**Hand-over after the visit: AC servo motor for packaging axes**

The customer builds packaging machines and wants a three-phase AC servo motor under its own name, for indexing belts and feeders. It needs 10,000 a year. All axes are horizontal, so nothing falls when power goes off.

**Duty**
- 5.8 N m at standstill, 18.3 N m peak, 1.93 kW at 4,000 rpm, 6,000 rpm at most.
- Rotor inertia no more than 3 kg cm², because the axes start and stop all day.
- At the middle of the shaft end: 990 N sideways at 1,000 rpm, or 620 N at 4,000 rpm. Also 200 N pushed inward along the shaft. Bearings to last 10,000 hours.
- Hall air up to 40 °C, with dust and hosing: IP65 for the body, IP54 at the shaft.

**Given interfaces**
- Flange with the pilot and bolt circle of FF115 in IEC 60072: pilot 95 j6, four M8 socket screws on a 115 mm circle, on a 10 mm steel plate 250 mm square.
- Plain shaft end 19 k6 × 40 mm with an M6 centre thread.
- The customer's drive: link up to 680 V (480 V mains), 4.8 A continuous at standstill, 17.1 A peak. It reads absolute position within one turn as sine and cosine plus a data pair, and an over-temperature signal.
- Cables with M23 plugs, 8-pole power and 12-pole signal. They must be able to leave to the front, rear, left or right.
- An M4 bonding strap outside.

**Room**
- 230 mm behind the mounting face, 130 mm wide and 100 mm above the shaft's axis, all with the motor's own connectors but without cable plugs.
- 7 kg at most.

**Cost and maker**
Works cost should stay under €320, feedback included. The maker is a motor works that winds, machines and assembles. Its winding machines spin the workpiece, and it has nobody to place coils by hand.

---

**Torque against inertia and length**

I start with the rotor, because three limits meet there. At 44 mm diameter and 76 mm of iron, 5.8 N m means 5.8 / (π/2 × 0.044² × 0.076) = 25 kPa of shear at its surface, which strong magnets can give without a fan. Taken as solid steel with its end plates, it weighs 0.97 kg and has ½ × 0.97 × 2.2² = 2.3 kg cm², or about 2.5 with the rest of the shaft.

Torque goes with D²L and inertia with D⁴L. A 54 mm rotor would need only 50 mm of iron, but the iron and magnets alone would reach 3.3 kg cm². A 36 mm rotor would need 114 mm, and the motor would grow from 204.5 to about 242 mm. Both break the brief, so 44 × 76 stays.

The rotor has eight poles: sixteen neodymium arcs, 3.5 mm thick, in two rows. Twelve teeth against eight poles cog 24 times a turn, every 15°, so I turn one row by half of that, 7.5°. Both iron stacks come from one die; the second is simply turned over. At 6,000 rpm a 13 g magnet pulls outward with 0.013 × 628² × 0.020 = about 100 N. A glass bandage 0.25 mm thick holds it and leaves 0.45 mm of free gap to the stator's 45.4 mm bore.

**A stator that these winders can wind**

A one-piece stator ring would have slot mouths of 3.2 mm, to be wound by needle or filled by hand. The maker can do neither. I split the ring into twelve single teeth, each wound on a spindle and then joined by tongue and groove. This also keeps hand work out of the cost.

Each tooth gets 49 turns of 0.8 mm wire, four coils in series per phase. I estimate 6.0 N m at 4.8 A and 18.6 N m at 17.1 A with hot magnets. Resistance is about 1.35 Ω a phase, so standstill costs 3 × 4.8² × 1.35 = 93 W with cool copper. The wire then carries 9.5 A/mm², so the heat needs a good way out: the winding is potted in filled epoxy straight to the housing.

At 6,000 rpm the stator's field turns at 400 Hz, hence 0.35 mm sheet. The rotor's iron sees a nearly steady field and gets 0.5 mm. Both are stamped, interlocked and stacked in progressive dies. Folded aramid liners and moulded PPS caps insulate each tooth. Pins in the rear caps are soldered into a ring board that joins the coils, so nobody has to splice them by hand. Three thermistors, one on each phase, trip at 145 °C.

**Housing, flange and the stator's seat**

One casting for flange and housing would save a joint. But a core some 134 mm deep with 1° of draft leaves 2.3 mm a side to bore away at its narrow end, and needs a large tool. I use a 6063 extrusion instead, 133.5 mm long, which has no draft and needs a cheap die. Stator seat and rear seat are bored in one chucking, which keeps the small gap even.

The iron measures 88.1 mm in a seat of 88 S7, so it is at least 0.16 mm tight when cold. Aluminium outgrows steel by 11 × 10⁻⁶ × 88 × 90 = 0.09 mm at 110 °C, and 0.07 mm remains. A 4 mm pin keys the stator as well.

The front flange is gravity die-cast in A356, since its 13 mm ears and corner lobes are too thick for sound pressure die-casting. The rear shield is cast the same way; the thin cover is pressure die-cast. Grooves along the body's corners give an M8 socket head of 13 mm about 0.35 mm of room. A washer or hexagon head will not fit.

**Which bearing locates the shaft**

The front one does, so that the shaft end stays put as the motor warms. The bearing centres lie 133 mm apart and the load acts 39 mm ahead of the front one, which therefore carries 990 × 172 / 133 = 1,280 N, or 802 N at 4,000 rpm. A 6205 (14 kN) with the spring's 240 N along it lasts about 15,000 hours at 4,000 rpm. A thin 6005 of the same bore would last only about 8,000.

The rear bearing is a 6203. At 40 mm outside it passes the stator's bore, so the finished rotor can go in from the front; a 6204, at 47 mm, could not. It slides in its seat against a captive wave spring, and an O-ring keeps it from creeping.

The shaft is C45. At the 18.4 mm relief groove it sees 990 N × 20 mm / 613 mm³ = 32 MPa in bending, about doubled by the notch; at the sharper 23.9 mm circlip groove 23 MPa, about tripled. C45 bears some 250 MPa in rotating bending.

**Connectors, leads and feedback**

Two elbows of 40 mm on the body's sides would make it about 180 mm wide, so they go on top, where they reach 89 mm above the axis. One behind the other on the centre line, the power elbow could not point rearward: its mouth reaches 41.5 mm and the next elbow is 38 mm away. I stagger them by 28 mm sideways. Being 27 mm wide, they pass with 1 mm between them. Each swivels through 285°, which covers all four directions.

The power elbow comes fully wired. Its 11.6 mm phase plug drops through a 13 mm bore and plugs into the ring board. A collar of resin keeps the leads off the shaft.

For feedback I buy a sine/cosine encoder with 128 periods a turn. It sits on a 1:3 taper at the shaft's rear end, behind its own cover, so it can be reached without opening the motor proper. The axes are horizontal and need no holding, so I leave out a brake; without power the shaft coasts.

**Putting it together**

1. Wind the teeth, close them into a ring, add rings and board, and solder.
2. Shrink the warm housing over the stator and pot it.
3. Fit and plug in the power connector while the rear is open.
4. Slide in the rotor, already carrying flange and both bearings, between the centres of a jig. The magnets would otherwise pull it on to the bore.
5. Fit eight M4 screws, rear shield, earth lead, encoder, signal connector and cover.

Notches beside the cover's seal take a blade when it has to come off.

**Check against the brief**

- 5.8 and 18.3 N m: to be tested. My estimates exceed them by only 2 to 3 %; a shortfall would need longer iron.
- 1.93 kW at 4,000 rpm: to be tested for heat.
- 6,000 rpm: to be tested. At 1.25 N m/A the motor makes 641 V peak between phases when hot, against 680 V. Cold magnets give about 10 % more, or 705 V, so the drive must weaken the field. The customer has yet to say whether it can, and whether its link bears 705 V after a trip.
- Inertia: met, about 2.5 of 3 kg cm².
- Shaft loads: met on stress. Bearing life: met by calculation, about 15,000 hours under the radial load, and longer while the 200 N pushes inward against the spring. A steady 200 N pull outward would add to the spring and leave only about 6,500 hours at 4,000 rpm. Grease life is to be tested. Once it has taken up the bearings' play, the spring may give only 200 N warm, which leaves no margin over the 200 N push. The front bearing still locates the shaft, but a stiffer spring must be worked out against bearing life.
- 40 °C air: to be tested. I expect about 99 °C at the encoder, whose limit is 110 °C. This is the tightest thermal point, and it relies on the steel mounting plate.
- IP65 and IP54: to be tested. O-rings close the body. At the shaft only the bearing's own low-friction seal works, which saves friction and heat but suits splashes at most. If it fails, a 25 × 52 × 7 mm shaft seal and a 25 mm land for it must be added.
- Flange, shaft end, M23 plugs, drive signals and M4 strap: met, except that the pilot stands 3.5 mm high and must come down to FF115's 3 mm. Insulation on the 680 V link: to be tested.
- Cable directions: met for both elbows together to any one side, with cable plugs under 28 mm across. Seen from the shaft end, two mixed settings are blocked: power rearward with signal to the left, and signal forward with power to the right. I must ask the customer about these, and whether 99.5 mm before the mounting plate is enough for a forward power plug and its cable's bend.
- Room: met. Depth is 204.5 mm, or 218.5 with the signal elbow rearward, of 230; width is at most about 112 mm of 130; height is 89 mm of 100.
- Mass: met, at 5.9 kg nominal. My sum of the pieces is nearer 6.3 kg, still under 7.
- €320: not costed; a priced parts list must show it before release. Spindle-wound teeth, die-stacked iron, the extruded housing and the ring board serve it.
- 10,000 a year: the processes suit it; castings, sheet stacks and plastic parts come from permanent tools. The winding time for 120,000 teeth has to be worked out.
- Customer's own name: its plate isn't in the model yet.

design.py (build123d, millimetres) builds the pieces and their assembly, and ends with product, the parts list, where each made piece names the folder of its shop programs. Its other words: bodies: what moves as one, the first standing still; joins: how the copies of a body hold; joints: a tree, each at 0 in the pose drawn; after: joints that move first; holds_by: the pair that keeps a setting, or hand, or load; flexible: thin and springy; stops: copies that meet at the end of a range; cables: drawn only; order: each copy with the way it comes from, and how far; show: about six seconds of the product at work; stands: false if it is held, hung or bolted down; mounted: what a wall, door or bench holds; part_of: the larger machine; in_place: wound, tied or threaded where it sits; yearly: how many are made in a year; spec: the ratings, loads, sizes and flows of such a product; drives: what moves each axis; tools: tool points with their payload. Part 1 of 2:

FILE: design.py
"""AC servo motor: 100 mm flange, 5.8 N m, 8 poles, single-turn encoder, two swivelling M23 elbows.

Pieces that lie on the motor's axis are drawn with z along it, rising to the rear, and y up.
Names that end in _Y are distances behind the mounting face.
"""
import functools
import math

from build123d import *

# Outside
LENGTH = 204.5
ROUND_R = 50                    # stands out of the flats at both sides and underneath
HALF = 49                       # axis to flat
FLAT, FACET_ANGLE = 27.3, 30    # half the flat on top and underneath, and the facet beside it
SIDE_FLAT, SIDE_ANGLE = 23.5, 20    # the same at both sides
NOTCH, NOTCH_R, NOSE_R = 33.8, 6.8, 2.5     # corner relief behind each mounting screw
STOCK, COVER_STOCK = 1.2, 0.5   # on faces that are machined: gravity die castings, and the pressure die-cast cover

# Front flange: IEC 60072 FF115, pilot 95 j6
EAR_T, EAR_R, EAR_BLEND, FLANGE_T = 13, 7.5, 1, 23.5
MOUNT_CIRCLE, MOUNT_D = 115, 9
PILOT_D, PILOT_H = 95, 3.5
RECESS_D, RECESS_Y = 84, 5
HUB_D, HUB_Y = 60.5, 1.5
FLANGE_DRAFT = 1                # the rim leans for the die
FLANGE_WEB, FLANGE_RIB, FLANGE_RIBS = 5, 4, 8
SCREW_CIRCLE, SCREW_SPREAD = 103, 11            # a pair of screws at each diagonal
CLEAR_M4, SINK_D, SINK_DEPTH = 4.5, 7.5, 4.3
STUD_Y, STUD_SEAT_D, STUD_SEAT = 7.5, 10, 48.6
STUD_LENGTH, STUD_TOP = 20, 63
STUD_THREAD, STUD_DRILL = 6.8, 8                # depths

# Spigots, each with an O-ring of 1.5 cord
SPIGOT_L, SPIGOT_PLAY, SPIGOT_WALL = 6, 0.04, 3.5
CORD, GROOVE_W, GROOVE_DEPTH, GROOVE_AT = 1.5, 2.1, 1.13, 3
DOWEL_AT, DOWEL_D, DOWEL_L, DOWEL_IN = (-22, 44), 3, 10, 6      # a dowel at each end of the housing clocks flange and shield
DOWEL_FIT, DOWEL_PLAY, DOWEL_HOLE = 0.02, 0.2, 5                # tight in the housing; free in the castings, which their spigots alone centre

# Bearings: the front one locates the shaft
FRONT_BORE, FRONT_OD, FRONT_W, FRONT_Y = 25, 52, 15, 11.5      # 6205
REAR_BORE, REAR_OD, REAR_W, REAR_Y = 17, 40, 12, 146           # 6203
SHOULDER_D, SHOULDER_T = 45, 3
BORE_RING_D, BORE_RING_T, BEVEL_D, BEVEL = 54.6, 2, 51.6, 15   # bevelled ring, 52 x 2: it wedges the outer ring against its shoulder
BORE_GROOVE_D, BORE_GROOVE_Y = 55.8, FRONT_Y + 0.2             # its groove leaves it room to take up 0.16 either way
SHAFT_RING_T, SHAFT_GROOVE_D, SHAFT_GROOVE_W = 1.2, 23.9, 1.3  # DIN 471, 25 x 1.2
SPRING_ROOM, SPRING_D, SPRING_GROOVE_D = 2, 40.6, 41           # the wave spring is captive in an undercut
SPRING_GROOVE_W = 4                                            # longer than the free spring, which so bears on the bearing and never on the undercut's lip
CREEP_RING_Y = REAR_Y + REAR_W / 2                             # an O-ring keeps the rear bearing from creeping in its seat

# Housing
SHIELD_Y = 157
HOUSING_L = SHIELD_Y - FLANGE_T
REAR_SEAT_D = 85
REAR_CIRCLE, REAR_ANGLE = 96, 28
M4_THREAD, M4_DRILL = 12.5, 15                  # depths

# Rear shield and cover
COVER_Y = 197
SHIELD_L, COVER_T = COVER_Y - SHIELD_Y, LENGTH - COVER_Y
SHIELD_DRAFT, SHIELD_WEB, SHIELD_RIBS = 0.8, 4, 4
SHIELD_FLOOR = REAR_Y + REAR_W + SPRING_ROOM - SHIELD_Y
REAR_HUB_D, REAR_HUB_Y, SHAFT_HOLE_D = 47, 145, 24
BOSS_TOP, BOSS_D = 11, 8
SHIELD_SEAT = 11
ENCODER_SCREW_R = 27
LUG_AT, LEAD_WAY_AT = (13, -29), (29, 12)
LEAD_WAY_D, LEAD_WAY_FLARE = 10, 12             # the way opens toward the winding, as a funnel for the earth lug
COVER_INSET, COVER_WALL, COVER_SEAT = 0.55, 3, 3.5
PRY_W, PRY_H, PRY_X = 8, 1.5, 45                # a notch for a blade at each side of the cover, outside its seal

# Shaft: end 19 k6 x 40 to DIN 748, centre hole DIN 332 D M6
END_D, END_L, LAND_D = 19, 40, 24.8
RELIEF_R, RELIEF_DEPTH, RELIEF_L = 0.8, 0.3, 2.5    # at the shoulder: DIN 509 E 0.8 x 0.3
CENTRE_CONE_D, CENTRE_BORE_D, CENTRE_BORE_L, CENTRE_THREAD, CENTRE_DRILL = 9.6, 6.4, 5, 16, 21
COLLAR_D, CORE_SEAT_D, TAIL_D, STUB_D, SHAFT_END_Y = 31, 26, 22, 15, 166
PRESS, K_FIT, N_FIT = 0.04, 0.01, 0.02          # rotor iron on the shaft; k seats over size; N7 bore under size
KEY_W, KEY_FLOOR, KEY_PLAY = 4, 11.3, 0.1       # keyway that clocks and drives the rotor iron
TAPER_D, TAPER_L, TAPER_THREAD, TAPER_DRILL = 9, 8, 17, 20     # 1:3 seat of the encoder

# Stator
IRON_Y, IRON_L, STATOR_SHEET = 43, 76, 0.35     # thin sheet, since its flux turns at up to 400 Hz
LAYERS = round(IRON_L / STATOR_SHEET)
LAYER_PITCH = (IRON_L - STATOR_SHEET) / (LAYERS - 1)
LOCK_W = 2.6                                    # square half-sheared interlocks, by which the die stacks the layers
TOOTH_LOCKS = [(27.5, 0), (33.5, 0)]            # radius and angle
TEETH, STATOR_D, STATOR_BORE = 12, 88, 45.4
SHRINK = 0.1                                    # of the iron over its seat's nominal size
# Behind the spigot the seat is bored 88 S7: 0.16 to 0.19 tight when cold, and 0.07 at least at 110 C. It is drawn at its nominal size
SEAT_UNDER, SEAT_Y = 0.075, FLANGE_T + SPIGOT_L + 2     # the middle of that field, and where it starts
STATOR_CLOCK = 180
KEY_PIN_D, KEY_PIN_L, KEY_PIN_Y = 4, 6, IRON_Y + 6      # a pin in the housing's underside keys the stator
BACK_GROOVE_W, BACK_GROOVE_X = KEY_PIN_D + 0.1, 43.1
TOOTH_W, YOKE_X, SHOE_X, SHOE_ANGLE, SHOE_T = 7, 38.5, 24.8, 11, 1.2
TONGUE_R, TONGUE_W, TONGUE_H = 41.9, 2.4, 1
PEG_D, PEG_HOLE_D, PEG_L, RING_PEG_R, CAP_PEG_X = 1.3, 1.5, 2.5, 41.6, 39.3
LINER_T, LINER_R, LINER_LIP = 0.2, 0.3, 2.9     # the lip passes the shoe's tip
FLAP_R, FLAP_GAP, FLAP_RISE = 23.7, 0.04, 9     # the flap that covers the coil: its inner edge, its gap to the slot's middle, and how far it stands between the heads
CAP_RISE, CAP_H, CAP_DRAFT = 3, 12, 0.6         # the liners' whole section laps the caps by CAP_RISE
CAP_X, CAP_R, BLOCK_H = 23.1, 41, 7             # inner face; outside and height of the terminal block
PIN_X, PIN_Y, PIN_D, PIN_L, PIN_SEAT, PIN_HOLE_D = 39.7, 2.3, 1, 12, 2.5, 1.4     # terminal pins of a coil, and their holes in the board
PIN_FIT = 0.01                                  # all that the caps' PPS bears; the pin's knurl and the potting hold it
RING_ID, RING_OD, RING_H, WIRING_RING_OD = 82.3, 87, 3, 84.8
LUG_X, LUG_W = 40.8, 1.7                        # the rings' lugs, which carry their pegs
WIRE_D, ENAMEL_D, WIRE_PITCH = 0.8, 0.89, 0.9   # bare, over the enamel (grade 3, class 200, for inverters), and as laid
LEAD_BEND = 1.5
LAYER_TURNS = (14, 13, 9, 9, 4)                 # 49 turns a tooth, 2.7 ohm between phases; with the magnets at 110 C, 6.0 N m at 4.8 A and 18.6 at 17.1 A
BOARD_OD, BOARD_ID, BOARD_T = 82.2, 47, 1.6
BOARD_Y = IRON_Y + IRON_L + CAP_H
NOTCH_ANGLE, BOARD_NOTCH_R = 135, 1.1           # the board fits its ring one way only
SOCKET_R, SOCKET_ANGLE, SOCKET_D, SOCKET_H, SOCKET_HOLE_D = 32, -15, 12.6, 8, 1.7
PLUG_D, PLUG_TOP, PLUG_CIRCLE = 11.6, 14, 6.4   # the phase plug passes the connector's base and the lead bush end on
SENSOR_R, SENSOR_ANGLE, SENSOR_PITCH, SENSOR_HOLE_D, SENSOR_TOP = 28, 210, 2, 0.7, 8      # socket and plug of the thermistors
PTC_TEETH = (8, 9, 10)                          # the three uppermost coils: one of each phase
PTC_X, PTC_D, PTC_L, PTC_PITCH, PTC_LEG_Y = 27.1, 2.5, 7, 1.6, 5
POTTING_SKIN, POTTING_COVER = 0.8, 1.7          # resin in front of the caps, and over the board
GUARD_T, GUARD_Y = 2, REAR_HUB_Y - 0.7          # its collar shuts the shaft off from the leads

# Rotor
POLES, CORE_D, MAGNET_T, MAGNET_ANGLE, ROWS = 8, 37, 3.5, 39, 2
ROTOR_SHEET = 0.5
MAGNET_L = IRON_L / ROWS - 0.4                  # leaves 0.8 between the rows for the stack's scatter
SKEW = 7.5                                      # between the rows: half a cogging period
BANDAGE_T, PLATE_T, PLATE_EDGE = 0.25, 2.5, 0.3
ROTOR_D = CORE_D + 2 * MAGNET_T

# M23 elbows
ELBOW_X, POWER_Y, SIGNAL_Y = 14, 141, 179
POWER_AIM, SIGNAL_AIM = 165, 168                # from +x, seen from above
SWIVEL, POWER_STOP, SIGNAL_STOP = 285, 90, -90  # the swivel's range, and where it starts
BASE_W, BASE_H, BASE_SEAT, BASE_HOLES, LEAD_HOLE_D = 25.4, 7.3, 4.5, 19.8, 16
BASE_THREAD, BASE_DRILL = 4.3, 5.1              # blind, so that nothing passes the base's seal
ELBOW_W, ELBOW_Z, ELBOW_H, MOUTH_Z = 27, 12.5, 40, 26.5
BARREL_R, COLLAR_R = 13, 12.8
FLUTE_R, FLUTE_ANGLE = 2.9, 150                 # a flute beside each screw boss: swivelled over a base screw, it passes screw and driver
SNOUT_X = 11
POWER_COLLAR, POWER_TIP, SIGNAL_COLLAR, SIGNAL_TIP = 26.5, 41.5, 21.5, 39.5      # from the swivel's axis
HOOD_X, HOOD_Z, HOOD_SCREW, HOOD_SEAT = 6.5, 34, (-6.5, 9.7), 37.6
INSERT_BACK, INSERT_FACE, INSERT_D = -21, -11, 18      # from the mouth's tip
MOUTH_SEAT_D, GRIP = 21, 0.04                   # interference of mouths, inserts, contacts and plugs

# Encoder
ENCODER_D, ENCODER_FOOT, ENCODER_BOARD, ENCODER_TOP, ENCODER_SEAT = 36, 2.3, 17, 25, 10
ENCODER_CLOCK = 18
ENCODER_PINS = (1, 5, 6, 7, 11, 8, 9, 0)        # the signal contact that each way of its plug goes to

# Leads over their insulation
LEAD_D, SENSOR_LEAD_D, SIGNAL_LEAD_D = 2.2, 1, 0.9
CABLE_BEND = 3.3                                # radius of their bends, in diameters
SQUEEZE, BUSH_BORE, BUSH_L = 0.5, 13, 7         # sleeve and bushes that keep them off the metal's edges

UP = (Align.CENTER, Align.CENTER, Align.MIN)
DOWN = (Align.CENTER, Align.CENTER, Align.MAX)
FLIP = Rot(180, 0, 0)


def polar(radius, angle):
    return radius * math.cos(math.radians(angle)), radius * math.sin(math.radians(angle))


def tan(angle):
    return math.tan(math.radians(angle))


def mirrored(x, y):
    return [(x, y), (-x, y), (-x, -y), (x, -y)]


MOUNT_HOLES = mirrored(*polar(MOUNT_CIRCLE / 2, 45))
COVER_SCREWS = mirrored(*polar(SCREW_CIRCLE / 2, 45 + SCREW_SPREAD))
FLANGE_SCREWS = COVER_SCREWS + mirrored(*polar(SCREW_CIRCLE / 2, 45 - SCREW_SPREAD))
SHIELD_SCREWS = mirrored(*polar(REAR_CIRCLE / 2, REAR_ANGLE))
ENCODER_SCREWS = [polar(ENCODER_SCREW_R, a) for a in (0, 180)]
BASE_SCREWS = mirrored(BASE_HOLES / 2, BASE_HOLES / 2)
ROTOR_LOCKS = [((CORE_D + CORE_SEAT_D) / 4, a - SKEW / 2) for a in range(45, 360, 90)]
PLUG_PINS = [polar(PLUG_CIRCLE / 2, a) for a in (90, 210, 330)]
POWER_PINS = [polar(5.2, a) for a in (180, 250, 320, 30)]
PILOT_PINS = [polar(6, a) for a in (65, 90, 115, 140)]
SIGNAL_PINS = [polar(6.3, 40 * k) for k in range(9)] + [polar(2.4, 120 * k) for k in range(3)]


def half_section(*points):
    """A section to revolve about z, from (radius, z) or (radius, z, corner radius)."""
    with BuildSketch(Plane.XZ) as section:
        Polygon(*[p[:2] for p in points], align=None)
        for r, z, corner in (p for p in points if len(p) == 3):
            fillet(section.vertices().sort_by_distance((r, z, 0))[0], corner)
    return section.sketch


def body_section(top=HALF):
    """The outline that housing, flange neck, rear shield and cover share."""
    nose, side_nose = HALF - (NOTCH - FLAT) * tan(FACET_ANGLE), HALF - (NOTCH - SIDE_FLAT) * tan(SIDE_ANGLE)
    corner = [(HALF, SIDE_FLAT), (side_nose, NOTCH), (NOTCH, NOTCH), (NOTCH, nose)]
    right = [(FLAT, -HALF), *[(x, -y) for x, y in reversed(corner)], *corner, (FLAT - (top - HALF) / tan(FACET_ANGLE), top)]
    with BuildSketch() as section:
        Circle(ROUND_R)
        split(bisect_by=Plane.XZ.offset(-FLAT))
        Polygon(*right, *[(-x, y) for x, y in reversed(right)], align=None)
        for spots, radius in ((mirrored(NOTCH, NOTCH), NOTCH_R), (mirrored(NOTCH, nose) + mirrored(side_nose, NOTCH), NOSE_R)):
            fillet([section.vertices().sort_by_distance(p)[0] for p in spots], radius)
    return section.sketch


def spigot_profile(bore_d, face, way):
    """The turned outside of a spigot that stands on z = face and points along way, from its root to its tip."""
    r = (bore_d - SPIGOT_PLAY) / 2
    near, far = GROOVE_AT - GROOVE_W / 2, GROOVE_AT + GROOVE_W / 2
    steps = [(r, 0), (r, near), (r - GROOVE_DEPTH, near), (r - GROOVE_DEPTH, far), (r, far), (r, SPIGOT_L - 0.5), (r - 0.5, SPIGOT_L)]
    return [(radius, face + way * z) for radius, z in steps]


def spigot_cut(bore_d, face, way):
    """What the lathe takes off a cast spigot and the face round it."""
    tip, clear, inner = face + way * SPIGOT_L, face + way * (SPIGOT_L + 2), bore_d / 2 - SPIGOT_WALL - 1
    return half_section(*spigot_profile(bore_d, face, way), (inner, tip), (inner, clear), (2 * HALF, clear), (2 * HALF, face))


def tapped_hole(d, pitch, thread, drill):
    """A tapped hole that runs down from z = 0, with its tap drill's point."""
    core = (d - pitch) / 2
    with BuildPart() as hole:
        revolve(half_section((0, 0), (d / 2, 0), (d / 2, -thread), (core, -thread), (core, -drill), (0, -drill - core * tan(20))), Axis.Z)
    return hole.part


def dowel_hole(d, depth):
    """A reamed hole that runs down from z = 0, with the end of its pilot hole."""
    pilot = d / 2 - 0.1
    with BuildPart() as hole:
        revolve(half_section((0, 0), (d / 2, 0), (d / 2, -depth), (pilot, -depth), (pilot, -depth - 0.6), (0, -depth - 0.6 - pilot * tan(20))), Axis.Z)
    return hole.part


def top_plane(x, z, height=HALF):
    """A plane on the motor's top, its normal up."""
    return Plane(origin=(x, height, z), x_dir=(1, 0, 0), z_dir=(0, 1, 0))


def elbow_seat(x, z):
    """The lead hole and four blind M3 holes under an M23 flange, 19.8 square."""
    with BuildPart() as seat:
        with Locations(top_plane(x, z)):
            Cylinder(LEAD_HOLE_D / 2, LEAD_HOLE_D, align=DOWN)
            with Locations(*BASE_SCREWS):
                add(tapped_hole(3, 0.5, BASE_THREAD, BASE_DRILL))
    return seat.part


# ---------------------------------------------------------------- castings and housing

@functools.cache
def flange_casting():
    face, back = -STOCK, FLANGE_T + STOCK
    nose, tip = -PILOT_H - STOCK, FLANGE_T + SPIGOT_L + STOCK
    floor, seat = RECESS_Y + FLANGE_WEB, FRONT_Y + FRONT_W - STOCK
    neck, mouth_r, hub_r = body_section(), STATOR_D / 2 - SPIGOT_WALL, HUB_D / 2
    pilot_r, spigot_r, bore_r, shoulder_r = PILOT_D / 2 + STOCK, STATOR_D / 2 + STOCK, FRONT_OD / 2 - STOCK, SHOULDER_D / 2 - STOCK
    with BuildPart() as pockets:
        revolve(half_section((hub_r - 0.5, tip), (hub_r + 0.4, floor, 1.5), (mouth_r - 0.9, floor, 1.5), (mouth_r, tip)), Axis.Z)
        with BuildSketch(Plane.XY.offset(floor)):
            with PolarLocations((hub_r + mouth_r) / 2, FLANGE_RIBS):
                Rectangle(mouth_r - hub_r + 6, FLANGE_RIB + 1)
        extrude(amount=FLANGE_T - floor - 2, taper=3, mode=Mode.SUBTRACT)
    with BuildPart() as casting:
        with BuildSketch(Plane.XY.offset(face)):
            Circle(ROUND_R)
            split(bisect_by=Plane.XZ.offset(-FLAT))
            RectangleRounded(2 * HALF, 2 * HALF, EAR_R)
        extrude(amount=back - face, taper=FLANGE_DRAFT)
        # Corner reliefs behind the ears
        with BuildSketch(Plane.XY.offset(EAR_T)):
            Rectangle(3 * HALF, 3 * HALF)
            add(neck, mode=Mode.SUBTRACT)
            Rectangle(3 * HALF, 2 * SIDE_FLAT - 0.2, mode=Mode.SUBTRACT)
            Rectangle(2 * FLAT - 0.2, 3 * HALF, mode=Mode.SUBTRACT)
        extrude(amount=back - EAR_T, taper=-1.5, mode=Mode.SUBTRACT)
        ears = casting.edges().filter_by_position(Axis.Z, EAR_T - 0.01, EAR_T + 0.01).filter_by(Plane.XY)
        fillet([e for e in ears if neck.distance_to((e.center().X, e.center().Y, 0)) > 1], EAR_BLEND)
        # Pilot and spigot
        revolve(half_section((0, nose), (pilot_r, nose), (pilot_r + 0.15, face), (spigot_r + 2.3, back),
                             (spigot_r + 0.3, back, 1.5), (spigot_r, tip), (0, tip)), Axis.Z)
        # Front recess, hub and cored bearing bore
        revolve(half_section((0, nose), (RECESS_D / 2, nose), (RECESS_D / 2 - 0.8, RECESS_Y, 2.5), (hub_r + 0.6, RECESS_Y, 2), (hub_r, HUB_Y - STOCK),
                             (bore_r, HUB_Y - STOCK), (bore_r - 0.85, seat, 1.5), (shoulder_r, seat), (shoulder_r - 0.3, tip), (0, tip)), Axis.Z, mode=Mode.SUBTRACT)
        add(pockets.part, mode=Mode.SUBTRACT)
    return casting.part


def flange_front_profile():
    """Face and pilot, from outside in."""
    r = PILOT_D / 2
    return [(r, 0), (r, 0.5 - PILOT_H), (r - 0.5, -PILOT_H), (RECESS_D / 2 - 1, -PILOT_H)]


def flange_bore_profile():
    """Hub face, bearing seat and shoulder, from the front."""
    r, seat = (FRONT_OD - N_FIT) / 2, FRONT_Y + FRONT_W
    return [(HUB_D / 2 + 1, HUB_Y), (r + 0.3, HUB_Y), (r, HUB_Y + 0.3), (r, seat), (SHOULDER_D / 2, seat), (SHOULDER_D / 2, seat + SHOULDER_T + 2)]


def bevel_y(radius):
    """Where the bevel of the bore's circlip lies, and the groove's flank that it wedges against."""
    return FRONT_Y - BORE_RING_T + (radius - BEVEL_D / 2) * tan(BEVEL)


def make_front_flange():
    clear, tip = -PILOT_H - 2, FLANGE_T + SPIGOT_L
    with BuildPart() as flange:
        add(flange_casting())
        revolve(half_section(*flange_front_profile(), (RECESS_D / 2 - 1, clear), (2 * HALF, clear), (2 * HALF, 0)), Axis.Z, mode=Mode.SUBTRACT)
        revolve(half_section(*flange_bore_profile(), (0, tip + 2), (0, 0), (HUB_D / 2 + 1, 0)), Axis.Z, mode=Mode.SUBTRACT)
        revolve(spigot_cut(STATOR_D, FLANGE_T, 1), Axis.Z, mode=Mode.SUBTRACT)
        with Locations((0, 0, tip)):
            Cylinder(STATOR_D / 2, 2, align=UP, mode=Mode.SUBTRACT)
        mouth, root = BEVEL_D / 2, BORE_GROOVE_D / 2
        revolve(half_section((mouth, bevel_y(mouth)), (root, bevel_y(root)), (root, BORE_GROOVE_Y), (mouth, BORE_GROOVE_Y)), Axis.Z, mode=Mode.SUBTRACT)
        with Locations((*DOWEL_AT, FLANGE_T)):
            add(dowel_hole(DOWEL_D + DOWEL_PLAY, DOWEL_HOLE), mode=Mode.SUBTRACT)
        with Locations(*MOUNT_HOLES):
            Cylinder(MOUNT_D / 2, EAR_T, align=UP, mode=Mode.SUBTRACT)
        with Locations(Plane.YX):
            with Locations(*FLANGE_SCREWS):
                CounterBoreHole(CLEAR_M4 / 2, SINK_D / 2, SINK_DEPTH)
        # Spot face and thread of the earth stud
        with Locations(top_plane(0, STUD_Y, STUD_SEAT)):
            Cylinder(STUD_SEAT_D / 2, 1, align=UP, mode=Mode.SUBTRACT)
            add(tapped_hole(4, 0.7, STUD_THREAD, STUD_DRILL), mode=Mode.SUBTRACT)
    return flange.part


def housing_bore_profile():
    """Stator seat, its shoulder and the rear seat, from the front."""
    front, rear, shoulder = STATOR_D / 2, REAR_SEAT_D / 2, IRON_Y + IRON_L - FLANGE_T
    return [(front + 0.5, 0), (front, 1), (front, shoulder), (rear, shoulder), (rear, HOUSING_L - 1), (rear + 0.5, HOUSING_L)]


def make_housing():
    with BuildPart() as housing:
        extrude(body_section(), amount=HOUSING_L)
        revolve(half_section((0, 0), *housing_bore_profile(), (0, HOUSING_L)), Axis.Z, mode=Mode.SUBTRACT)
        for plane, screws in ((Plane.YX, FLANGE_SCREWS), (Plane.XY.offset(HOUSING_L), SHIELD_SCREWS)):
            with Locations(plane):
                with Locations(*screws):
                    add(tapped_hole(4, 0.7, M4_THREAD, M4_DRILL), mode=Mode.SUBTRACT)
        with Locations(Pos(DOWEL_AT) * FLIP, Pos(*DOWEL_AT, HOUSING_L)):
            add(dowel_hole(DOWEL_D - DOWEL_FIT, DOWEL_IN), mode=Mode.SUBTRACT)
        with Locations(top_plane(0, KEY_PIN_Y - FLANGE_T, -ROUND_R)):
            Cylinder((KEY_PIN_D - DOWEL_FIT) / 2, ROUND_R - BACK_GROOVE_X, align=UP, mode=Mode.SUBTRACT)
        add(elbow_seat(ELBOW_X, POWER_Y - FLANGE_T), mode=Mode.SUBTRACT)
    return housing.part


@functools.cache
def shield_casting():
    face, back, tip = -STOCK, SHIELD_L + STOCK, -SPIGOT_L - STOCK
    nose, floor, deck = REAR_HUB_Y - SHIELD_Y - STOCK, SHIELD_FLOOR, SHIELD_FLOOR + SHIELD_WEB
    seat_r, hub_r, bore_r = REAR_SEAT_D / 2, REAR_HUB_D / 2, REAR_OD / 2 - STOCK
    with BuildPart() as casting:
        with BuildSketch(Plane.XY.offset(face)):
            add(body_section(HALF + STOCK + 0.5))
        extrude(amount=back - face)
        draft(casting.faces().filter_by(Axis.Z, reverse=True), Plane.XY.offset(face), SHIELD_DRAFT)
        revolve(half_section((0, tip), (seat_r + STOCK, tip), (seat_r + STOCK + 0.3, face, 1.5), (seat_r + STOCK + 2.3, face), (0, 0)), Axis.Z)
        revolve(half_section((0, tip), (seat_r - SPIGOT_WALL, tip), (seat_r - SPIGOT_WALL - 0.6, floor, 1.5), (0, floor)), Axis.Z, mode=Mode.SUBTRACT)
        # Bearing hub and its ribs
        revolve(half_section((bore_r, nose), (hub_r, nose), (hub_r + 0.7, floor, 1.5), (hub_r + 3, floor), (0, deck),
                             (0, floor - STOCK), (bore_r - 0.7, floor - STOCK, 1.5)), Axis.Z)
        with BuildSketch(Plane.XY.offset(floor)):
            with PolarLocations((hub_r + seat_r - SPIGOT_WALL) / 2, SHIELD_RIBS, 45):
                Rectangle(seat_r - SPIGOT_WALL - hub_r + 3, SHIELD_WEB)
        extrude(amount=-floor, taper=5)
        # Encoder room, with bosses for the spring plate and the earth lug
        revolve(half_section((0, back), (seat_r - STOCK, back), (seat_r - STOCK - 1, deck, 2), (0, deck)), Axis.Z, mode=Mode.SUBTRACT)
        with BuildSketch(Plane.XY.offset(deck)):
            with Locations(*ENCODER_SCREWS, LUG_AT):
                Circle(BOSS_D / 2 + 0.5)
        extrude(amount=BOSS_TOP + STOCK - deck, taper=5)
        with BuildSketch(Plane.XY.offset(deck)):
            Circle(SHAFT_HOLE_D / 2)
        extrude(amount=floor - STOCK - deck, taper=5, mode=Mode.SUBTRACT)
        with Locations((*LEAD_WAY_AT, deck)):
            Cone(LEAD_WAY_D / 2 + SHIELD_WEB * tan(LEAD_WAY_FLARE), LEAD_WAY_D / 2, SHIELD_WEB, align=DOWN, mode=Mode.SUBTRACT)
    return casting.part


def shield_bore_profile():
    """Hub face and sliding seat of the rear bearing, from the front."""
    r, nose = REAR_OD / 2 + 0.01, REAR_HUB_Y - SHIELD_Y
    return [(REAR_HUB_D / 2 + 1, nose), (r + 1, nose), (r, nose + 1.7), (r, SHIELD_FLOOR), (SHAFT_HOLE_D / 2 - 1, SHIELD_FLOOR)]


def cover_seat_profile():
    """The shield's seat for the cover, from the rear."""
    r = REAR_SEAT_D / 2
    return [(r + 0.5, SHIELD_L), (r, SHIELD_L - 1), (r, SHIELD_L - SPIGOT_L - 0.5), (r - 2, SHIELD_L - SPIGOT_L - 2.5)]


def make_rear_shield():
    clear = REAR_HUB_Y - SHIELD_Y - 2
    with BuildPart() as shield:
        add(shield_casting())
        revolve(spigot_cut(REAR_SEAT_D, 0, -1), Axis.Z, mode=Mode.SUBTRACT)
        revolve(half_section(*shield_bore_profile(), (0, SHIELD_FLOOR), (0, clear), (REAR_HUB_D / 2 + 1, clear)), Axis.Z, mode=Mode.SUBTRACT)
        with Locations((0, 0, SHIELD_FLOOR)):
            Cylinder(SPRING_GROOVE_D / 2, SPRING_GROOVE_W, align=DOWN, mode=Mode.SUBTRACT)
        with Locations((0, 0, CREEP_RING_Y - SHIELD_Y)):
            Cylinder(REAR_OD / 2 + GROOVE_DEPTH, GROOVE_W, mode=Mode.SUBTRACT)
        with Locations(Pos(DOWEL_AT) * FLIP):
            add(dowel_hole(DOWEL_D + DOWEL_PLAY, DOWEL_HOLE), mode=Mode.SUBTRACT)
        split(bisect_by=Plane.XY.offset(SHIELD_L), keep=Keep.BOTTOM)
        revolve(half_section((0, SHIELD_L), *cover_seat_profile(), (0, cover_seat_profile()[-1][1])), Axis.Z, mode=Mode.SUBTRACT)
        split(bisect_by=top_plane(0, 0), keep=Keep.BOTTOM)
        with Locations(Plane.XY.offset(SHIELD_L)):
            with Locations(*SHIELD_SCREWS):
                CounterBoreHole(CLEAR_M4 / 2, SINK_D / 2, SHIELD_L - SHIELD_SEAT)
            with Locations(*COVER_SCREWS):
                add(tapped_hole(4, 0.7, M4_THREAD, M4_DRILL), mode=Mode.SUBTRACT)
        for spots, d in ((ENCODER_SCREWS, 3), ([LUG_AT], 4)):
            with Locations(*[(x, y, BOSS_TOP) for x, y in spots]):
                Cylinder(BOSS_D * 0.75, 2, align=UP, mode=Mode.SUBTRACT)
                Cylinder(d / 2, BOSS_TOP + 1, align=DOWN, mode=Mode.SUBTRACT)
        add(elbow_seat(-ELBOW_X, SIGNAL_Y - SHIELD_Y), mode=Mode.SUBTRACT)
    return shield.part


@functools.cache
def cover_casting():
    face, tip, seat_r = -COVER_STOCK, -SPIGOT_L - COVER_STOCK, REAR_SEAT_D / 2
    with BuildPart() as casting:
        for z, inset in ((face, 0), (COVER_T - 1, 0.25), (COVER_T, 1.25)):     # draft, then a broken edge
            with BuildSketch(Plane.XY.offset(z)):
                offset(body_section(), -COVER_INSET - inset, kind=Kind.INTERSECTION)
        loft(ruled=True)
        revolve(half_section((0, tip), (seat_r + 0.3, tip), (seat_r + 0.6, face, 0.8), (seat_r + 2, face), (0, 0)), Axis.Z)
        revolve(half_section((0, tip), (seat_r - SPIGOT_WALL, tip), (seat_r - SPIGOT_WALL - 0.6, COVER_T - COVER_WALL, 2), (0, COVER_T - COVER_WALL)), Axis.Z, mode=Mode.SUBTRACT)
        # Open pockets that sink the screw heads
        with BuildSketch(Plane.XY.offset(COVER_SEAT)):
            for x, y in COVER_SCREWS:
                with Locations((x + math.copysign(6, x), y + math.copysign(6, y))):
                    RectangleRounded(SINK_D + 13, SINK_D + 13, SINK_D / 2 + 0.5)
        extrude(amount=COVER_T, taper=-5, mode=Mode.SUBTRACT)
        with BuildSketch(Plane.XY.offset(COVER_SEAT)):
            with Locations(*COVER_SCREWS):
                Circle(CLEAR_M4 / 2 + 0.35)
        extrude(amount=face - COVER_SEAT, taper=5, mode=Mode.SUBTRACT)
        # Pry notches in the joint face
        with BuildSketch(Plane.XY.offset(face)):
            with Locations((PRY_X + PRY_W / 2, 0), (-PRY_X - PRY_W / 2, 0)):
                RectangleRounded(PRY_W, PRY_W + 0.5, 1.5)
        extrude(amount=PRY_H - face, taper=7, mode=Mode.SUBTRACT)
    return casting.part


def make_rear_cover():
    with BuildPart() as cover:
        add(cover_casting())
        revolve(spigot_cut(REAR_SEAT_D, 0, -1), Axis.Z, mode=Mode.SUBTRACT)
    return cover.part


# ---------------------------------------------------------------- rotor

def shaft_steps():
    """Diameter and rear end of each step of the shaft, from its tip."""
    return [(END_D + K_FIT, 0), (LAND_D, FRONT_Y - SHAFT_GROOVE_W), (SHAFT_GROOVE_D, FRONT_Y), (FRONT_BORE + K_FIT, FRONT_Y + FRONT_W),
            (COLLAR_D, IRON_Y - PLATE_T), (CORE_SEAT_D + PRESS, IRON_Y + IRON_L + PLATE_T + 2), (TAIL_D, REAR_Y),
            (REAR_BORE + K_FIT, REAR_Y + REAR_W), (STUB_D, SHAFT_END_Y)]


def relief_profile():
    """The relief groove, from its 15 degree ramp to the shoulder."""
    r = (END_D + K_FIT) / 2
    return [(r, -RELIEF_L), (r - RELIEF_DEPTH, RELIEF_DEPTH / tan(15) - RELIEF_L), (r - RELIEF_DEPTH, 0, RELIEF_R), (r + 1, 0)]


def make_shaft():
    outline, start = [], -END_L
    for d, end in shaft_steps():
        outline += [(d / 2, start), (d / 2, end)]
        start = end
    tip = -END_L
    with BuildPart() as shaft:
        revolve(half_section((0, tip), *outline, (0, SHAFT_END_Y)), Axis.Z)
        for k, size in ((0, 0.5), (2, 0.3), (11, 0.5), (13, 0.3), (15, 0.3), (17, 0.5)):      # lead-ins
            r, z = outline[k]
            chamfer([e for e in shaft.edges().filter_by(GeomType.CIRCLE) if abs(e.radius - r) + abs(e.arc_center.Z - z) < 1e-3], size)
        revolve(half_section(*relief_profile(), (LAND_D / 2, -RELIEF_L)), Axis.Z, mode=Mode.SUBTRACT)
        cone = (CENTRE_CONE_D - CENTRE_BORE_D) / 2 / tan(30)
        revolve(half_section((0, tip), (CENTRE_CONE_D / 2, tip), (CENTRE_BORE_D / 2, tip + cone), (CENTRE_BORE_D / 2, tip + CENTRE_BORE_L), (0, tip + CENTRE_BORE_L + 1.2)), Axis.Z, mode=Mode.SUBTRACT)
        with Locations(Plane.YX.offset(END_L)):
            add(tapped_hole(6, 1, CENTRE_THREAD, CENTRE_DRILL), mode=Mode.SUBTRACT)
        with BuildSketch(Plane.YZ.offset(KEY_FLOOR)):
            SlotCenterPoint((0, IRON_Y + IRON_L), (0, IRON_Y), KEY_W)      # runs out at the rear step
        extrude(amount=KEY_W, mode=Mode.SUBTRACT)
        with Locations((0, 0, SHAFT_END_Y)):
            Cone(TAPER_D / 2 - TAPER_L / 6, TAPER_D / 2, TAPER_L, align=DOWN, mode=Mode.SUBTRACT)
            add(tapped_hole(4, 0.7, TAPER_THREAD, TAPER_DRILL), mode=Mode.SUBTRACT)
    return shaft.part


def rotor_section():
    """The poles lie half the skew off the tab, so the second stack is the first one turned over."""
    with BuildSketch() as section:
        Circle(CORE_D / 2)
        with PolarLocations(CORE_D / 2, POLES, 180 / POLES - SKEW / 2):    # ribs that space the magnets
            RectangleRounded(1.8, 1.8, 0.3)
        Circle(CORE_SEAT_D / 2, mode=Mode.SUBTRACT)
        with Locations((KEY_FLOOR + 0.3, 0)):
            RectangleRounded(3, KEY_W - KEY_PLAY, 0.3, align=(Align.MIN, Align.CENTER))
    return section.sketch


def lamination(section, sheet, locks, last):
    """Each layer's interlocks enter the pits of the next. The last of a stack has holes in their place, which parts it from the next stack in the die."""
    with BuildPart() as layer:
        extrude(section, amount=sheet)
        with Locations(*[Rot(0, 0, angle) * Pos(radius, 0) for radius, angle in locks]):
            Box(LOCK_W, LOCK_W, sheet if last else sheet / 2, align=UP, mode=Mode.SUBTRACT)
            if not last:
                with Locations((0, 0, sheet)):
                    Box(LOCK_W, LOCK_W, sheet / 2, align=UP)
    return layer.part


def make_rotor_lamination():
    return lamination(rotor_section(), ROTOR_SHEET, ROTOR_LOCKS, last=False)


def make_rotor_end_lamination():
    return lamination(rotor_section(), ROTOR_SHEET, ROTOR_LOCKS, last=True)


def make_end_plate():
    with BuildPart() as plate:
        Cylinder(ROTOR_D / 2, PLATE_T, align=UP)
        Hole(CORE_SEAT_D / 2)
        chamfer(plate.edges().filter_by(GeomType.CIRCLE), PLATE_EDGE)
    return plate.part


def make_magnet():
    inner, half = CORE_D / 2, MAGNET_ANGLE / 2
    outer = inner + MAGNET_T
    with BuildPart() as magnet:
        with BuildSketch():
            with BuildLine():
                CenterArc((0, 0), inner, -half, MAGNET_ANGLE)
                CenterArc((0, 0), outer, 5 - half, MAGNET_ANGLE - 10)
                for side in (1, -1):    # relieved edges
                    Polyline(polar(inner, side * half), polar(outer - 0.8, side * half), polar(outer, side * (half - 5)))
            make_face()
        extrude(amount=MAGNET_L)
    return magnet.part


def make_tube(outside, inside, length):
    with BuildPart() as tube:
        Cylinder(outside / 2, length, align=UP)
        Hole(inside / 2)
    return tube.part


def make_bandage():
    """It runs on over both end plates."""
    return make_tube(ROTOR_D + 2 * BANDAGE_T, ROTOR_D, IRON_L + 2 * (PLATE_T - PLATE_EDGE))


# ---------------------------------------------------------------- stator: a tooth lies along +x

SLOT_ANGLE = 180 / TEETH
SHOE_TIP = polar(STATOR_BORE / 2 + SHOE_T, SHOE_ANGLE)


def tooth_side(side):
    """Corners of one flank, from the bore out: a tongue on one side, its groove on the other."""
    angle = side * SLOT_ANGLE
    tongue = Vector(TONGUE_R, TONGUE_H).rotate(Axis.Z, angle)
    return [polar(STATOR_BORE / 2, side * SHOE_ANGLE), (SHOE_TIP[0], side * SHOE_TIP[1]), (SHOE_X, side * TOOTH_W / 2), (YOKE_X, side * TOOTH_W / 2),
            (YOKE_X, YOKE_X * tan(angle)), polar(TONGUE_R - TONGUE_W / 2, angle), (tongue.X, tongue.Y), polar(TONGUE_R + TONGUE_W / 2, angle),
            polar((STATOR_D + SHRINK) / 2, angle)]


def tooth_section():
    left, right = tooth_side(1), tooth_side(-1)
    with BuildSketch() as section:
        with BuildLine():
            ThreePointArc(left[0], (STATOR_BORE / 2, 0), right[0])
            ThreePointArc(left[-1], ((STATOR_D + SHRINK) / 2, 0), right[-1])
            Polyline(*left)
            Polyline(*right)
        make_face()
        fillet([section.vertices().sort_by_distance(side[3])[0] for side in (left, right)], LINER_R + LINER_T)
        with Locations((RING_PEG_R, 0), (CAP_PEG_X, 0)):
            Circle(PEG_HOLE_D / 2, mode=Mode.SUBTRACT)
        with Locations((BACK_GROOVE_X, 0)):
            Rectangle(3, BACK_GROOVE_W, align=(Align.MIN, Align.CENTER), mode=Mode.SUBTRACT)
    return section.sketch


def make_tooth_lamination():
    return lamination(tooth_section(), STATOR_SHEET, TOOTH_LOCKS, last=False)


def make_end_lamination():
    return lamination(tooth_section(), STATOR_SHEET, TOOTH_LOCKS, last=True)


def turned_by(point, angle):
    return tuple(Vector(point).rotate(Axis.Z, angle))[:2]


def liner_corners():
    """The liner's outer face: the lip's edge, both ends of the tooth's flank, the yoke's end, and the flap's edge."""
    root = Vector(SHOE_X, TOOTH_W / 2)
    edge = Vector(FLAP_R, -FLAP_GAP).rotate(Axis.Z, SLOT_ANGLE)
    return [root + (Vector(SHOE_TIP) - root).normalized() * LINER_LIP, root, Vector(YOKE_X, TOOTH_W / 2),
            Vector(YOKE_X, edge.Y + (YOKE_X - edge.X) * tan(SLOT_ANGLE)), edge]


FLAP_W = 14     # of the flap, what stands between the heads


def make_slot_liner():
    """Wraps one side of a coil. Its flap stands open for the winder and is then folded over the coil, as the barrier to the next phase; it is drawn and made shut"""
    with BuildPart() as liner:
        with BuildSketch():
            with BuildLine():
                FilletPolyline(*liner_corners(), radius=LINER_R + LINER_T)
                offset(amount=LINER_T, side=Side.LEFT)
            make_face()
        extrude(amount=IRON_L / 2 + CAP_RISE, both=True)
        with BuildSketch():
            with Locations(liner_corners()[-1]):
                Rectangle(FLAP_W, LINER_T, rotation=SLOT_ANGLE, align=(Align.MIN, Align.MAX))
        extrude(amount=IRON_L / 2 + FLAP_RISE, both=True)
    return liner.part


CAP_CORE_X, CAP_CORE = (SHOE_X + YOKE_X) / 2, (11.4, 4.6, 5)       # the hollow under the nose
TERMINALS = [(PIN_X, -PIN_Y), (PIN_X, PIN_Y)]


def make_end_cap():
    """Its foot has the tooth's outline, so that it sits in the socket that the liners form."""
    half, rise, lean = TOOTH_W / 2, CAP_RISE + LINER_T, 0.04
    shoe = Vector(SHOE_X, half) + (Vector(SHOE_TIP) - Vector(SHOE_X, half)) * 0.5
    with BuildPart() as cap:
        # Nose that the wire bends round
        with BuildSketch(Plane.YZ.offset(SHOE_X - 0.5)):
            with BuildLine():
                Polyline((lean - half, rise), (-half, 0), (half, 0), (half - lean, rise))
                ThreePointArc((lean - half, rise), (0, rise + half - lean), (half - lean, rise))
            make_face()
        extrude(amount=YOKE_X - SHOE_X + 0.8)
        # Cheeks at the shoe and at the yoke, which also carry the board
        with BuildSketch():
            Polygon((CAP_X, -shoe.Y), (shoe.X, -shoe.Y), (SHOE_X, -half), (SHOE_X, half), shoe, (CAP_X, shoe.Y), align=None)
            with Locations((YOKE_X, 0)):
                Rectangle(1.6, 2, align=(Align.MIN, Align.CENTER))
        extrude(amount=CAP_H, taper=CAP_DRAFT)
        # Terminal block, notched for the ring's lug
        with BuildSketch():
            Circle(CAP_R)
            with Locations((YOKE_X, 0)):
                Rectangle(5, TOOTH_W, align=(Align.MIN, Align.CENTER), mode=Mode.INTERSECT)
            with Locations((LUG_X - 0.15, 0)):
                Rectangle(5, LUG_W + 0.3, align=(Align.MIN, Align.CENTER), mode=Mode.SUBTRACT)
        extrude(amount=BLOCK_H, taper=CAP_DRAFT)
        with Locations(*[(x, y, PIN_SEAT) for x, y in TERMINALS]):
            Cylinder((PIN_D - PIN_FIT) / 2, BLOCK_H, align=UP, mode=Mode.SUBTRACT)
        with BuildSketch():
            with Locations((CAP_CORE_X, 0)):
                RectangleRounded(*CAP_CORE[:2], 1.3)
        extrude(amount=CAP_CORE[2], taper=10, mode=Mode.SUBTRACT)
        with Locations((CAP_PEG_X, 0)):
            Cylinder(PEG_D / 2, PEG_L, align=DOWN)
        chamfer(cap.edges().group_by(Axis.Z)[0], 0.3)
    return cap.part


def make_pin(d, length, point):
    """A pin with both ends tapered by point."""
    with BuildPart() as pin:
        Cylinder(d / 2, length, align=UP)
        chamfer(pin.edges().filter_by(GeomType.CIRCLE), point)
    return pin.part


def coil_runs():
    """Where each straight run of the wire lies, (x, y), in the order of winding. The wire steps along the tooth at the front head, and to the next layer at the rear one."""
    runs, x = [], YOKE_X - LINER_T - WIRE_PITCH / 2
    for layer, turns in enumerate(LAYER_TURNS):
        y = (TOOTH_W + ENAMEL_D) / 2 + LINER_T + layer * WIRE_PITCH
        for _ in range(turns):
            runs.append((x, -y))
            x += WIRE_PITCH if layer % 2 else -WIRE_PITCH
            runs.append((x, y))
    return runs


COIL_FRONT, COIL_REAR, COIL_TAIL = -CAP_RISE, IRON_L + CAP_RISE, IRON_L + CAP_H - 0.5


def bent_line(*points):
    """Straight runs through points in space, joined by bends of LEAD_BEND."""
    points = [Vector(p) for p in points]
    with BuildLine() as line:
        start = points[0]
        for before, corner, after in zip(points, points[1:], points[2:]):
            into, out = (corner - before).normalized(), (after - corner).normalized()
            setback = LEAD_BEND * tan(into.get_angle(out) / 2)
            Line(start, corner - into * setback)
            start = corner + out * setback
            TangentArc(corner - into * setback, start, tangent=into)
        Line(start, points[-1])
    return line.edges()


def coil_path():
    """Both ends are welded along their terminal pins. The start leaves outward under the heads, so that it touches no outer turn."""
    runs, beside, block = coil_runs(), PIN_Y + (PIN_D + ENAMEL_D) / 2, IRON_L + BLOCK_H
    first, last = runs[0], runs[-1]
    with BuildLine() as wire:
        add(bent_line((PIN_X, -beside, COIL_TAIL), (PIN_X, -beside, block + 2.3), (PIN_X, first[1], block), (*first, COIL_REAR + 0.9), (*first, COIL_FRONT)))
        for k, (here, there) in enumerate(zip(runs, runs[1:])):
            head, way = (COIL_REAR, 1) if k % 2 else (COIL_FRONT, -1)
            if k:
                Line((*here, IRON_L - head), (*here, head))
            TangentArc((*here, head), (*there, head), tangent=(0, 0, way))
        add(bent_line((*last, COIL_FRONT), (*last, block + 1.2), (PIN_X - 1, last[1], block + 1.2), (PIN_X, beside, block + 1.2), (PIN_X, beside, COIL_TAIL)))
    return wire.wire()


def make_coil():
    path = coil_path()
    with BuildPart() as coil:
        with BuildSketch(Plane(origin=path @ 0, z_dir=path % 0)):
            Circle(ENAMEL_D / 2)
        sweep(path=path)
    return coil.part


def pegged_ring(outside, height):
    lean = height * tan(CAP_DRAFT)
    with BuildPart() as ring:
        revolve(half_section((RING_ID / 2, 0), (outside / 2, 0), (outside / 2 - lean, height), (RING_ID / 2 + lean, height)), Axis.Z)
        with BuildSketch():
            with PolarLocations(LUG_X, TEETH):
                Rectangle(1.2, LUG_W, align=(Align.MIN, Align.CENTER))
        extrude(amount=RING_H, taper=CAP_DRAFT)
        with PolarLocations(RING_PEG_R, TEETH):
            Cylinder(PEG_D / 2, PEG_L, align=DOWN)
        chamfer(ring.edges().group_by(Axis.Z)[0], 0.3)
    return ring.part


def make_retaining_ring():
    return pegged_ring(RING_OD, RING_H)


WIRING_RING_H = CAP_H + BOARD_T + POTTING_COVER


def make_wiring_ring():
    """The rear retaining ring: a wall between terminals and housing. It stands higher than the pins, so that it centres the board and its rib clocks it before they enter."""
    with BuildPart() as ring:
        add(pegged_ring(WIRING_RING_OD, WIRING_RING_H))
        with BuildSketch():
            with Locations(polar(BOARD_OD / 2, NOTCH_ANGLE)):
                Circle(BOARD_NOTCH_R - 0.1)
        extrude(amount=WIRING_RING_H, taper=CAP_DRAFT)
    return ring.part


def on_socket(spot, radius, angle):
    return turned_by((radius + spot[0], spot[1]), angle)


COIL_STARTS, COIL_ENDS = ([turned_by(spot, 2 * SLOT_ANGLE * k) for k in range(TEETH)] for spot in TERMINALS)
SOCKET_PINS = [on_socket(spot, SOCKET_R, SOCKET_ANGLE) for spot in PLUG_PINS]
SENSOR_WAYS = [(0, -SENSOR_PITCH / 2), (0, SENSOR_PITCH / 2)]
SENSOR_PINS = [on_socket(spot, SENSOR_R, SENSOR_ANGLE) for spot in SENSOR_WAYS]
PTC_LEGS = [[turned_by((PTC_X + side * PTC_PITCH / 2, PTC_LEG_Y), 2 * SLOT_ANGLE * k) for side in (1, -1)] for k in PTC_TEETH]


def make_winding_board():
    """Joins each phase's four coils in series, the phases in star, and the three thermistors in series."""
    with BuildPart() as board:
        with BuildSketch():
            Circle(BOARD_OD / 2)
            for spots, d in (([(0, 0)], BOARD_ID), (COIL_STARTS + COIL_ENDS, PIN_HOLE_D), ([polar(BOARD_OD / 2, NOTCH_ANGLE)], 2 * BOARD_NOTCH_R),
                             (SOCKET_PINS, SOCKET_HOLE_D), (sum(PTC_LEGS, SENSOR_PINS), SENSOR_HOLE_D)):
                with Locations(*spots):
                    Circle(d / 2, mode=Mode.SUBTRACT)
        extrude(amount=BOARD_T)
    return board.part


PLUG_SEAT, PLUG_NOSE_D, PLUG_FLAT, PLUG_PIN_D = 2.5, 10.8, 4.7, 1.5


def plug_nose(d):
    """Round, with a flat that keys it."""
    with BuildSketch(Plane.XY.offset(PLUG_SEAT)) as nose:
        Circle(d / 2)
        split(bisect_by=Plane.XZ.offset(PLUG_FLAT), keep=Keep.BOTTOM)
    return nose.sketch


def make_phase_socket():
    with BuildPart() as socket:
        Cylinder(SOCKET_D / 2, SOCKET_H, align=UP)
        extrude(plug_nose(PLUG_NOSE_D), amount=SOCKET_H, mode=Mode.SUBTRACT)
        chamfer(socket.faces().sort_by()[-1].inner_wires()[0].edges(), 0.4)
        with Locations(*[(x, y, -BOARD_T - 0.8) for x, y in PLUG_PINS]):
            add(make_pin(PLUG_PIN_D, SOCKET_H + BOARD_T, 0.3))
    return socket.part


def make_phase_plug():
    with BuildPart() as plug:
        extrude(plug_nose(PLUG_NOSE_D - 0.2), amount=SOCKET_H - PLUG_SEAT + 0.5)
        with Locations((0, 0, PLUG_TOP)):
            Cylinder(PLUG_D / 2, PLUG_TOP - SOCKET_H - 0.5, align=DOWN)
        with Locations(*[(x, y, PLUG_SEAT) for x, y in PLUG_PINS]):
            Cylinder((PLUG_PIN_D - GRIP) / 2, SOCKET_H - PLUG_SEAT, align=UP, mode=Mode.SUBTRACT)
    return plug.part


SENSOR_BODY, SENSOR_SEAT, LEG_D = (4.5, 5.9, 6), 2, 0.5


def make_sensor_socket():
    with BuildPart() as socket:
        Box(*SENSOR_BODY, align=UP)
        with Locations((0, 0, SENSOR_SEAT)):
            Box(3.3, 4.7, SENSOR_TOP, align=UP, mode=Mode.SUBTRACT)
            with Locations((2, 0)):     # key slot
                Box(2, 1.4, SENSOR_TOP, align=UP, mode=Mode.SUBTRACT)
        with Locations(*[(x, y, -BOARD_T - 0.5) for x, y in SENSOR_WAYS]):
            Cylinder(LEG_D / 2, SENSOR_BODY[2] + BOARD_T, align=UP)
    return socket.part


def make_sensor_plug():
    with BuildPart() as plug:
        with Locations((0, 0, SENSOR_SEAT)):
            Box(3.3 + GRIP, 4.7 + GRIP, SENSOR_TOP - SENSOR_SEAT, align=UP)
            Box(2.2, 1.2, SENSOR_TOP - SENSOR_SEAT, align=(Align.MIN, Align.CENTER, Align.MIN))
            with Locations(*SENSOR_WAYS):
                Cylinder(LEG_D / 2, SENSOR_BODY[2] - SENSOR_SEAT, align=UP, mode=Mode.SUBTRACT)
    return plug.part


PTC_Z = CAP_RISE + TOOTH_W / 2 + LINER_T + ENAMEL_D + WIRE_PITCH + PTC_D / 2       # on the crown of the coil's second layer, in the step to the third and fourth

def make_thermistor():
    """A sleeved bead that lies along y; its legs rise through the board."""
    top = CAP_H + BOARD_T - PTC_Z
    with BuildPart() as bead:
        Cylinder(PTC_D / 2, PTC_L, rotation=(90, 0, 0))
        fillet(bead.edges().sort_by(Axis.Y)[0], 1)
        for x in (-PTC_PITCH / 2, PTC_PITCH / 2):
            with BuildLine() as leg:
                FilletPolyline((x, 0, 0), (x, PTC_LEG_Y, 0), (x, PTC_LEG_Y, top), radius=0.8)
            with BuildSketch(Plane.XZ):
                with Locations((x, 0)):
                    Circle(LEG_D / 2)
            sweep(path=leg.wire())
    return bead.part


def make_potting():
    """Epoxy, cast under vacuum round a mandrel of the bore's size; z = 0 is the iron's front. It fills slots and heads, of which only its skin is drawn"""
    bore, wall, ring, inside = STATOR_BORE / 2, STATOR_D / 2, RING_ID / 2, BOARD_ID / 2
    front, under, over, top = -CAP_H - POTTING_SKIN, IRON_L + CAP_H, IRON_L + CAP_H + BOARD_T, IRON_L + WIRING_RING_H
    tip, lip = (Vector(turned_by(p, -SLOT_ANGLE)) for p in (SHOE_TIP, liner_corners()[0]))
    with BuildPart() as potting:
        # Over the front heads, and out to the housing
        revolve(half_section((bore, front), (wall, front), (wall, -RING_H), (ring, -RING_H), (ring, -CAP_H), (bore, -CAP_H)), Axis.Z)
        # Over the board, with the collar round the shaft
        revolve(half_section((bore, under), (inside, under), (inside, over), (ring, over), (ring, top), (bore + GUARD_T + 0.3, top),
                             (bore + GUARD_T, GUARD_Y - IRON_Y, 0.8), (bore, GUARD_Y - IRON_Y)), Axis.Z)
        # In the slots' mouths
        with BuildSketch(Plane.XY.offset(-CAP_H)):
            with PolarLocations(0, TEETH, SLOT_ANGLE):
                Polygon(polar(bore, SHOE_ANGLE - SLOT_ANGLE), tip, lip, (lip.X, -lip.Y), (tip.X, -tip.Y), polar(bore, SLOT_ANGLE - SHOE_ANGLE), align=None)
            Circle(bore, mode=Mode.SUBTRACT)
        extrude(amount=under + CAP_H)
        # What stands in it
        with BuildSketch(Plane.XY.offset(over)):
            with Locations(polar(SOCKET_R, SOCKET_ANGLE)):
                Circle(SOCKET_D / 2)
            with Locations(polar(SENSOR_R, SENSOR_ANGLE)):
                Rectangle(*SENSOR_BODY[:2], rotation=SENSOR_ANGLE)
            with Locations(polar(BOARD_OD / 2, NOTCH_ANGLE)):
                Circle(BOARD_NOTCH_R - 0.2)
        extrude(amount=POTTING_COVER, mode=Mode.SUBTRACT)
        with Locations(*[(x, y, over) for x, y in COIL_STARTS + COIL_ENDS]):
            Cylinder(PIN_D / 2, IRON_L + PIN_SEAT + PIN_L - over, align=UP, mode=Mode.SUBTRACT)
    return potting.part


# ---------------------------------------------------------------- bearings and their rings

FRONT_SHOULDER, FRONT_RIM, REAR_SHOULDER, REAR_RIM = 33.6, 43.4, 24.4, 32.6      # where the seals lie
RACE_W, RACE_DEPTH, LIP = 4, 0.8, 0.08


def race(radius, width):
    return [(radius, (width + RACE_W) / 2), (radius - RACE_DEPTH, width / 2 + 1), (radius - RACE_DEPTH, width / 2 - 1), (radius, (width - RACE_W) / 2)]


def make_inner_ring(bore, shoulder, width):
    with BuildPart() as ring:
        revolve(half_section((bore / 2, 0), (bore / 2, width), (shoulder / 2, width), *race(shoulder / 2, width), (shoulder / 2, 0)), Axis.Z)
    return ring.part


def make_outer_ring(shoulder, rim, outside, width):
    """With the balls, between the seals."""
    with BuildPart() as ring:
        revolve(half_section((shoulder / 2, 0.3), (rim / 2, 0.3), (rim / 2, 0), (outside / 2, 0), (outside / 2, width),
                             (rim / 2, width), (rim / 2, width - 0.3), (shoulder / 2, width - 0.3), *race(shoulder / 2, width)), Axis.Z)
    return ring.part


def make_bore_circlip():
    rim = BORE_RING_D / 2
    with BuildPart() as clip:
        with BuildSketch():
            Circle(rim)
            with Locations((0.9, 0)):
                Circle(rim - 3.6, mode=Mode.SUBTRACT)
            for side in (1, -1):
                with Locations(polar(23.3, side * 22)):
                    RectangleRounded(5.6, 6, 1.5, rotation=side * 22)
                    Circle(1.25, mode=Mode.SUBTRACT)
            Polygon((0, 0), polar(40, -15), polar(40, 15), align=None, mode=Mode.SUBTRACT)
        extrude(amount=BORE_RING_T)
        revolve(half_section((BEVEL_D / 2, 0), (rim + 1, 0), (rim + 1, (rim + 1 - BEVEL_D / 2) * tan(BEVEL))), Axis.Z, mode=Mode.SUBTRACT)
    return clip.part


def make_shaft_circlip():
    with BuildPart() as clip:
        with BuildSketch():
            with Locations((-0.6, 0)):
                Circle(SHAFT_GROOVE_D / 2 + 2.4)
            for side in (1, -1):
                with Locations(polar(14.4, side * 13)):
                    RectangleRounded(4.4, 4.4, 1.2, rotation=side * 13)
                    Circle(1, mode=Mode.SUBTRACT)
            Circle(SHAFT_GROOVE_D / 2, mode=Mode.SUBTRACT)
            Polygon((0, 0), polar(20, -4.5), polar(20, 4.5), align=None, mode=Mode.SUBTRACT)
        extrude(amount=SHAFT_RING_T)
    return clip.part


def make_wave_spring():
    """Two nested turns of four waves, drawn 0.1 into the bearing and into its seat. It pushes the rear outer ring forward, and so takes up the play of both bearings."""
    strip = 2 * 0.45
    rise = (SPRING_ROOM + 0.2 - strip) / 2
    with BuildPart() as spring:
        for start in (0, 180):
            with BuildSketch(*[Plane.XZ.rotated((0, 0, a)).shift_origin((0, 0, SPRING_ROOM / 2 + rise * math.cos(math.radians(4 * a)))) for a in range(start, start + 181, 15)]):
                with Locations((SPRING_D / 2 - 1.5, 0)):
                    Rectangle(3, strip)
            loft(ruled=True)
    return spring.part


def make_o_ring(bore):
    with BuildPart() as ring:
        Torus((bore + CORD) / 2, CORD / 2)
    return ring.part


# ---------------------------------------------------------------- encoder: z = 0 is the shaft's rear end

def make_encoder_shaft():
    with BuildPart() as shaft:
        revolve(half_section((2.1, 1 - TAPER_L), (TAPER_D / 2 - (TAPER_L - 1) / 6, 1 - TAPER_L), (TAPER_D / 2, 0), (TAPER_D / 2, 1), (5, 1), (5, 13),
                             (14, 13), (14, 14), (5, 14), (5, 15), (3.75, 15), (3.75, ENCODER_SEAT), (2.1, ENCODER_SEAT)), Axis.Z)     # with the code disc
    return shaft.part


def make_encoder_body():
    r = ENCODER_D / 2
    with BuildPart() as body:
        revolve(half_section((5.03, ENCODER_FOOT), (r, ENCODER_FOOT), (r, ENCODER_BOARD), (r - 2.5, ENCODER_BOARD), (r - 2.5, 12), (5.03, 12)), Axis.Z)
    return body.part


def make_encoder_plate():
    """Spring plate: stiff against turning, soft every other way."""
    with BuildPart() as plate:
        with BuildSketch(Plane.XY.offset(ENCODER_FOOT)):
            Circle(ENCODER_D / 2 + 4)
            RectangleRounded(2 * ENCODER_SCREW_R + 9, 14, 2)
            Circle(9, mode=Mode.SUBTRACT)
            for angle in (-70, 110):
                SlotArc(CenterArc((0, 0), ENCODER_D / 2 + 0.8, angle, 140, mode=Mode.PRIVATE), 1.4, mode=Mode.SUBTRACT)
            with Locations(*ENCODER_SCREWS):
                SlotOverall(7, 3.2, rotation=90, mode=Mode.SUBTRACT)
        extrude(amount=-0.3)
    return plate.part


def make_encoder_board():
    with BuildPart() as board:
        with Locations((0, 0, ENCODER_BOARD)):
            Cylinder(ENCODER_D / 2 - 1.3, 1, align=UP)
            Hole(4.5)
        with Locations((0, 0, ENCODER_BOARD + 1)):
            with PolarLocations(10.5, 3, 180, 270):
                Box(6, 6, 1.2, align=UP)
            with Locations((0, 12.5)):  # socket
                Box(13, 6, 4.6, align=UP)
        with Locations((0, 13.5, ENCODER_BOARD + 1.8)):
            Box(11, 5, 3, align=UP, mode=Mode.SUBTRACT)
    return board.part


def make_encoder_cap():
    r = ENCODER_D / 2
    with BuildPart() as cap:
        revolve(half_section((r - 1.2, ENCODER_BOARD), (r, ENCODER_BOARD), (r, ENCODER_TOP, 1.5), (4.25, ENCODER_TOP), (4.25, ENCODER_TOP - 1.2), (r - 1.2, ENCODER_TOP - 1.2)), Axis.Z)
        with Locations((0, r, ENCODER_BOARD + 1)):
            Box(13.4, 8, 4.8, align=UP, mode=Mode.SUBTRACT)
    return cap.part


def make_encoder_plug():
    with BuildPart() as plug:
        with Locations((0, 16, ENCODER_BOARD + 1.8)):
            Box(11 + GRIP, 10, 3, align=UP)
        with Locations((0, 20, ENCODER_BOARD + 1.3)):
            Box(12.6, 2, 4, align=UP)
    return plug.part
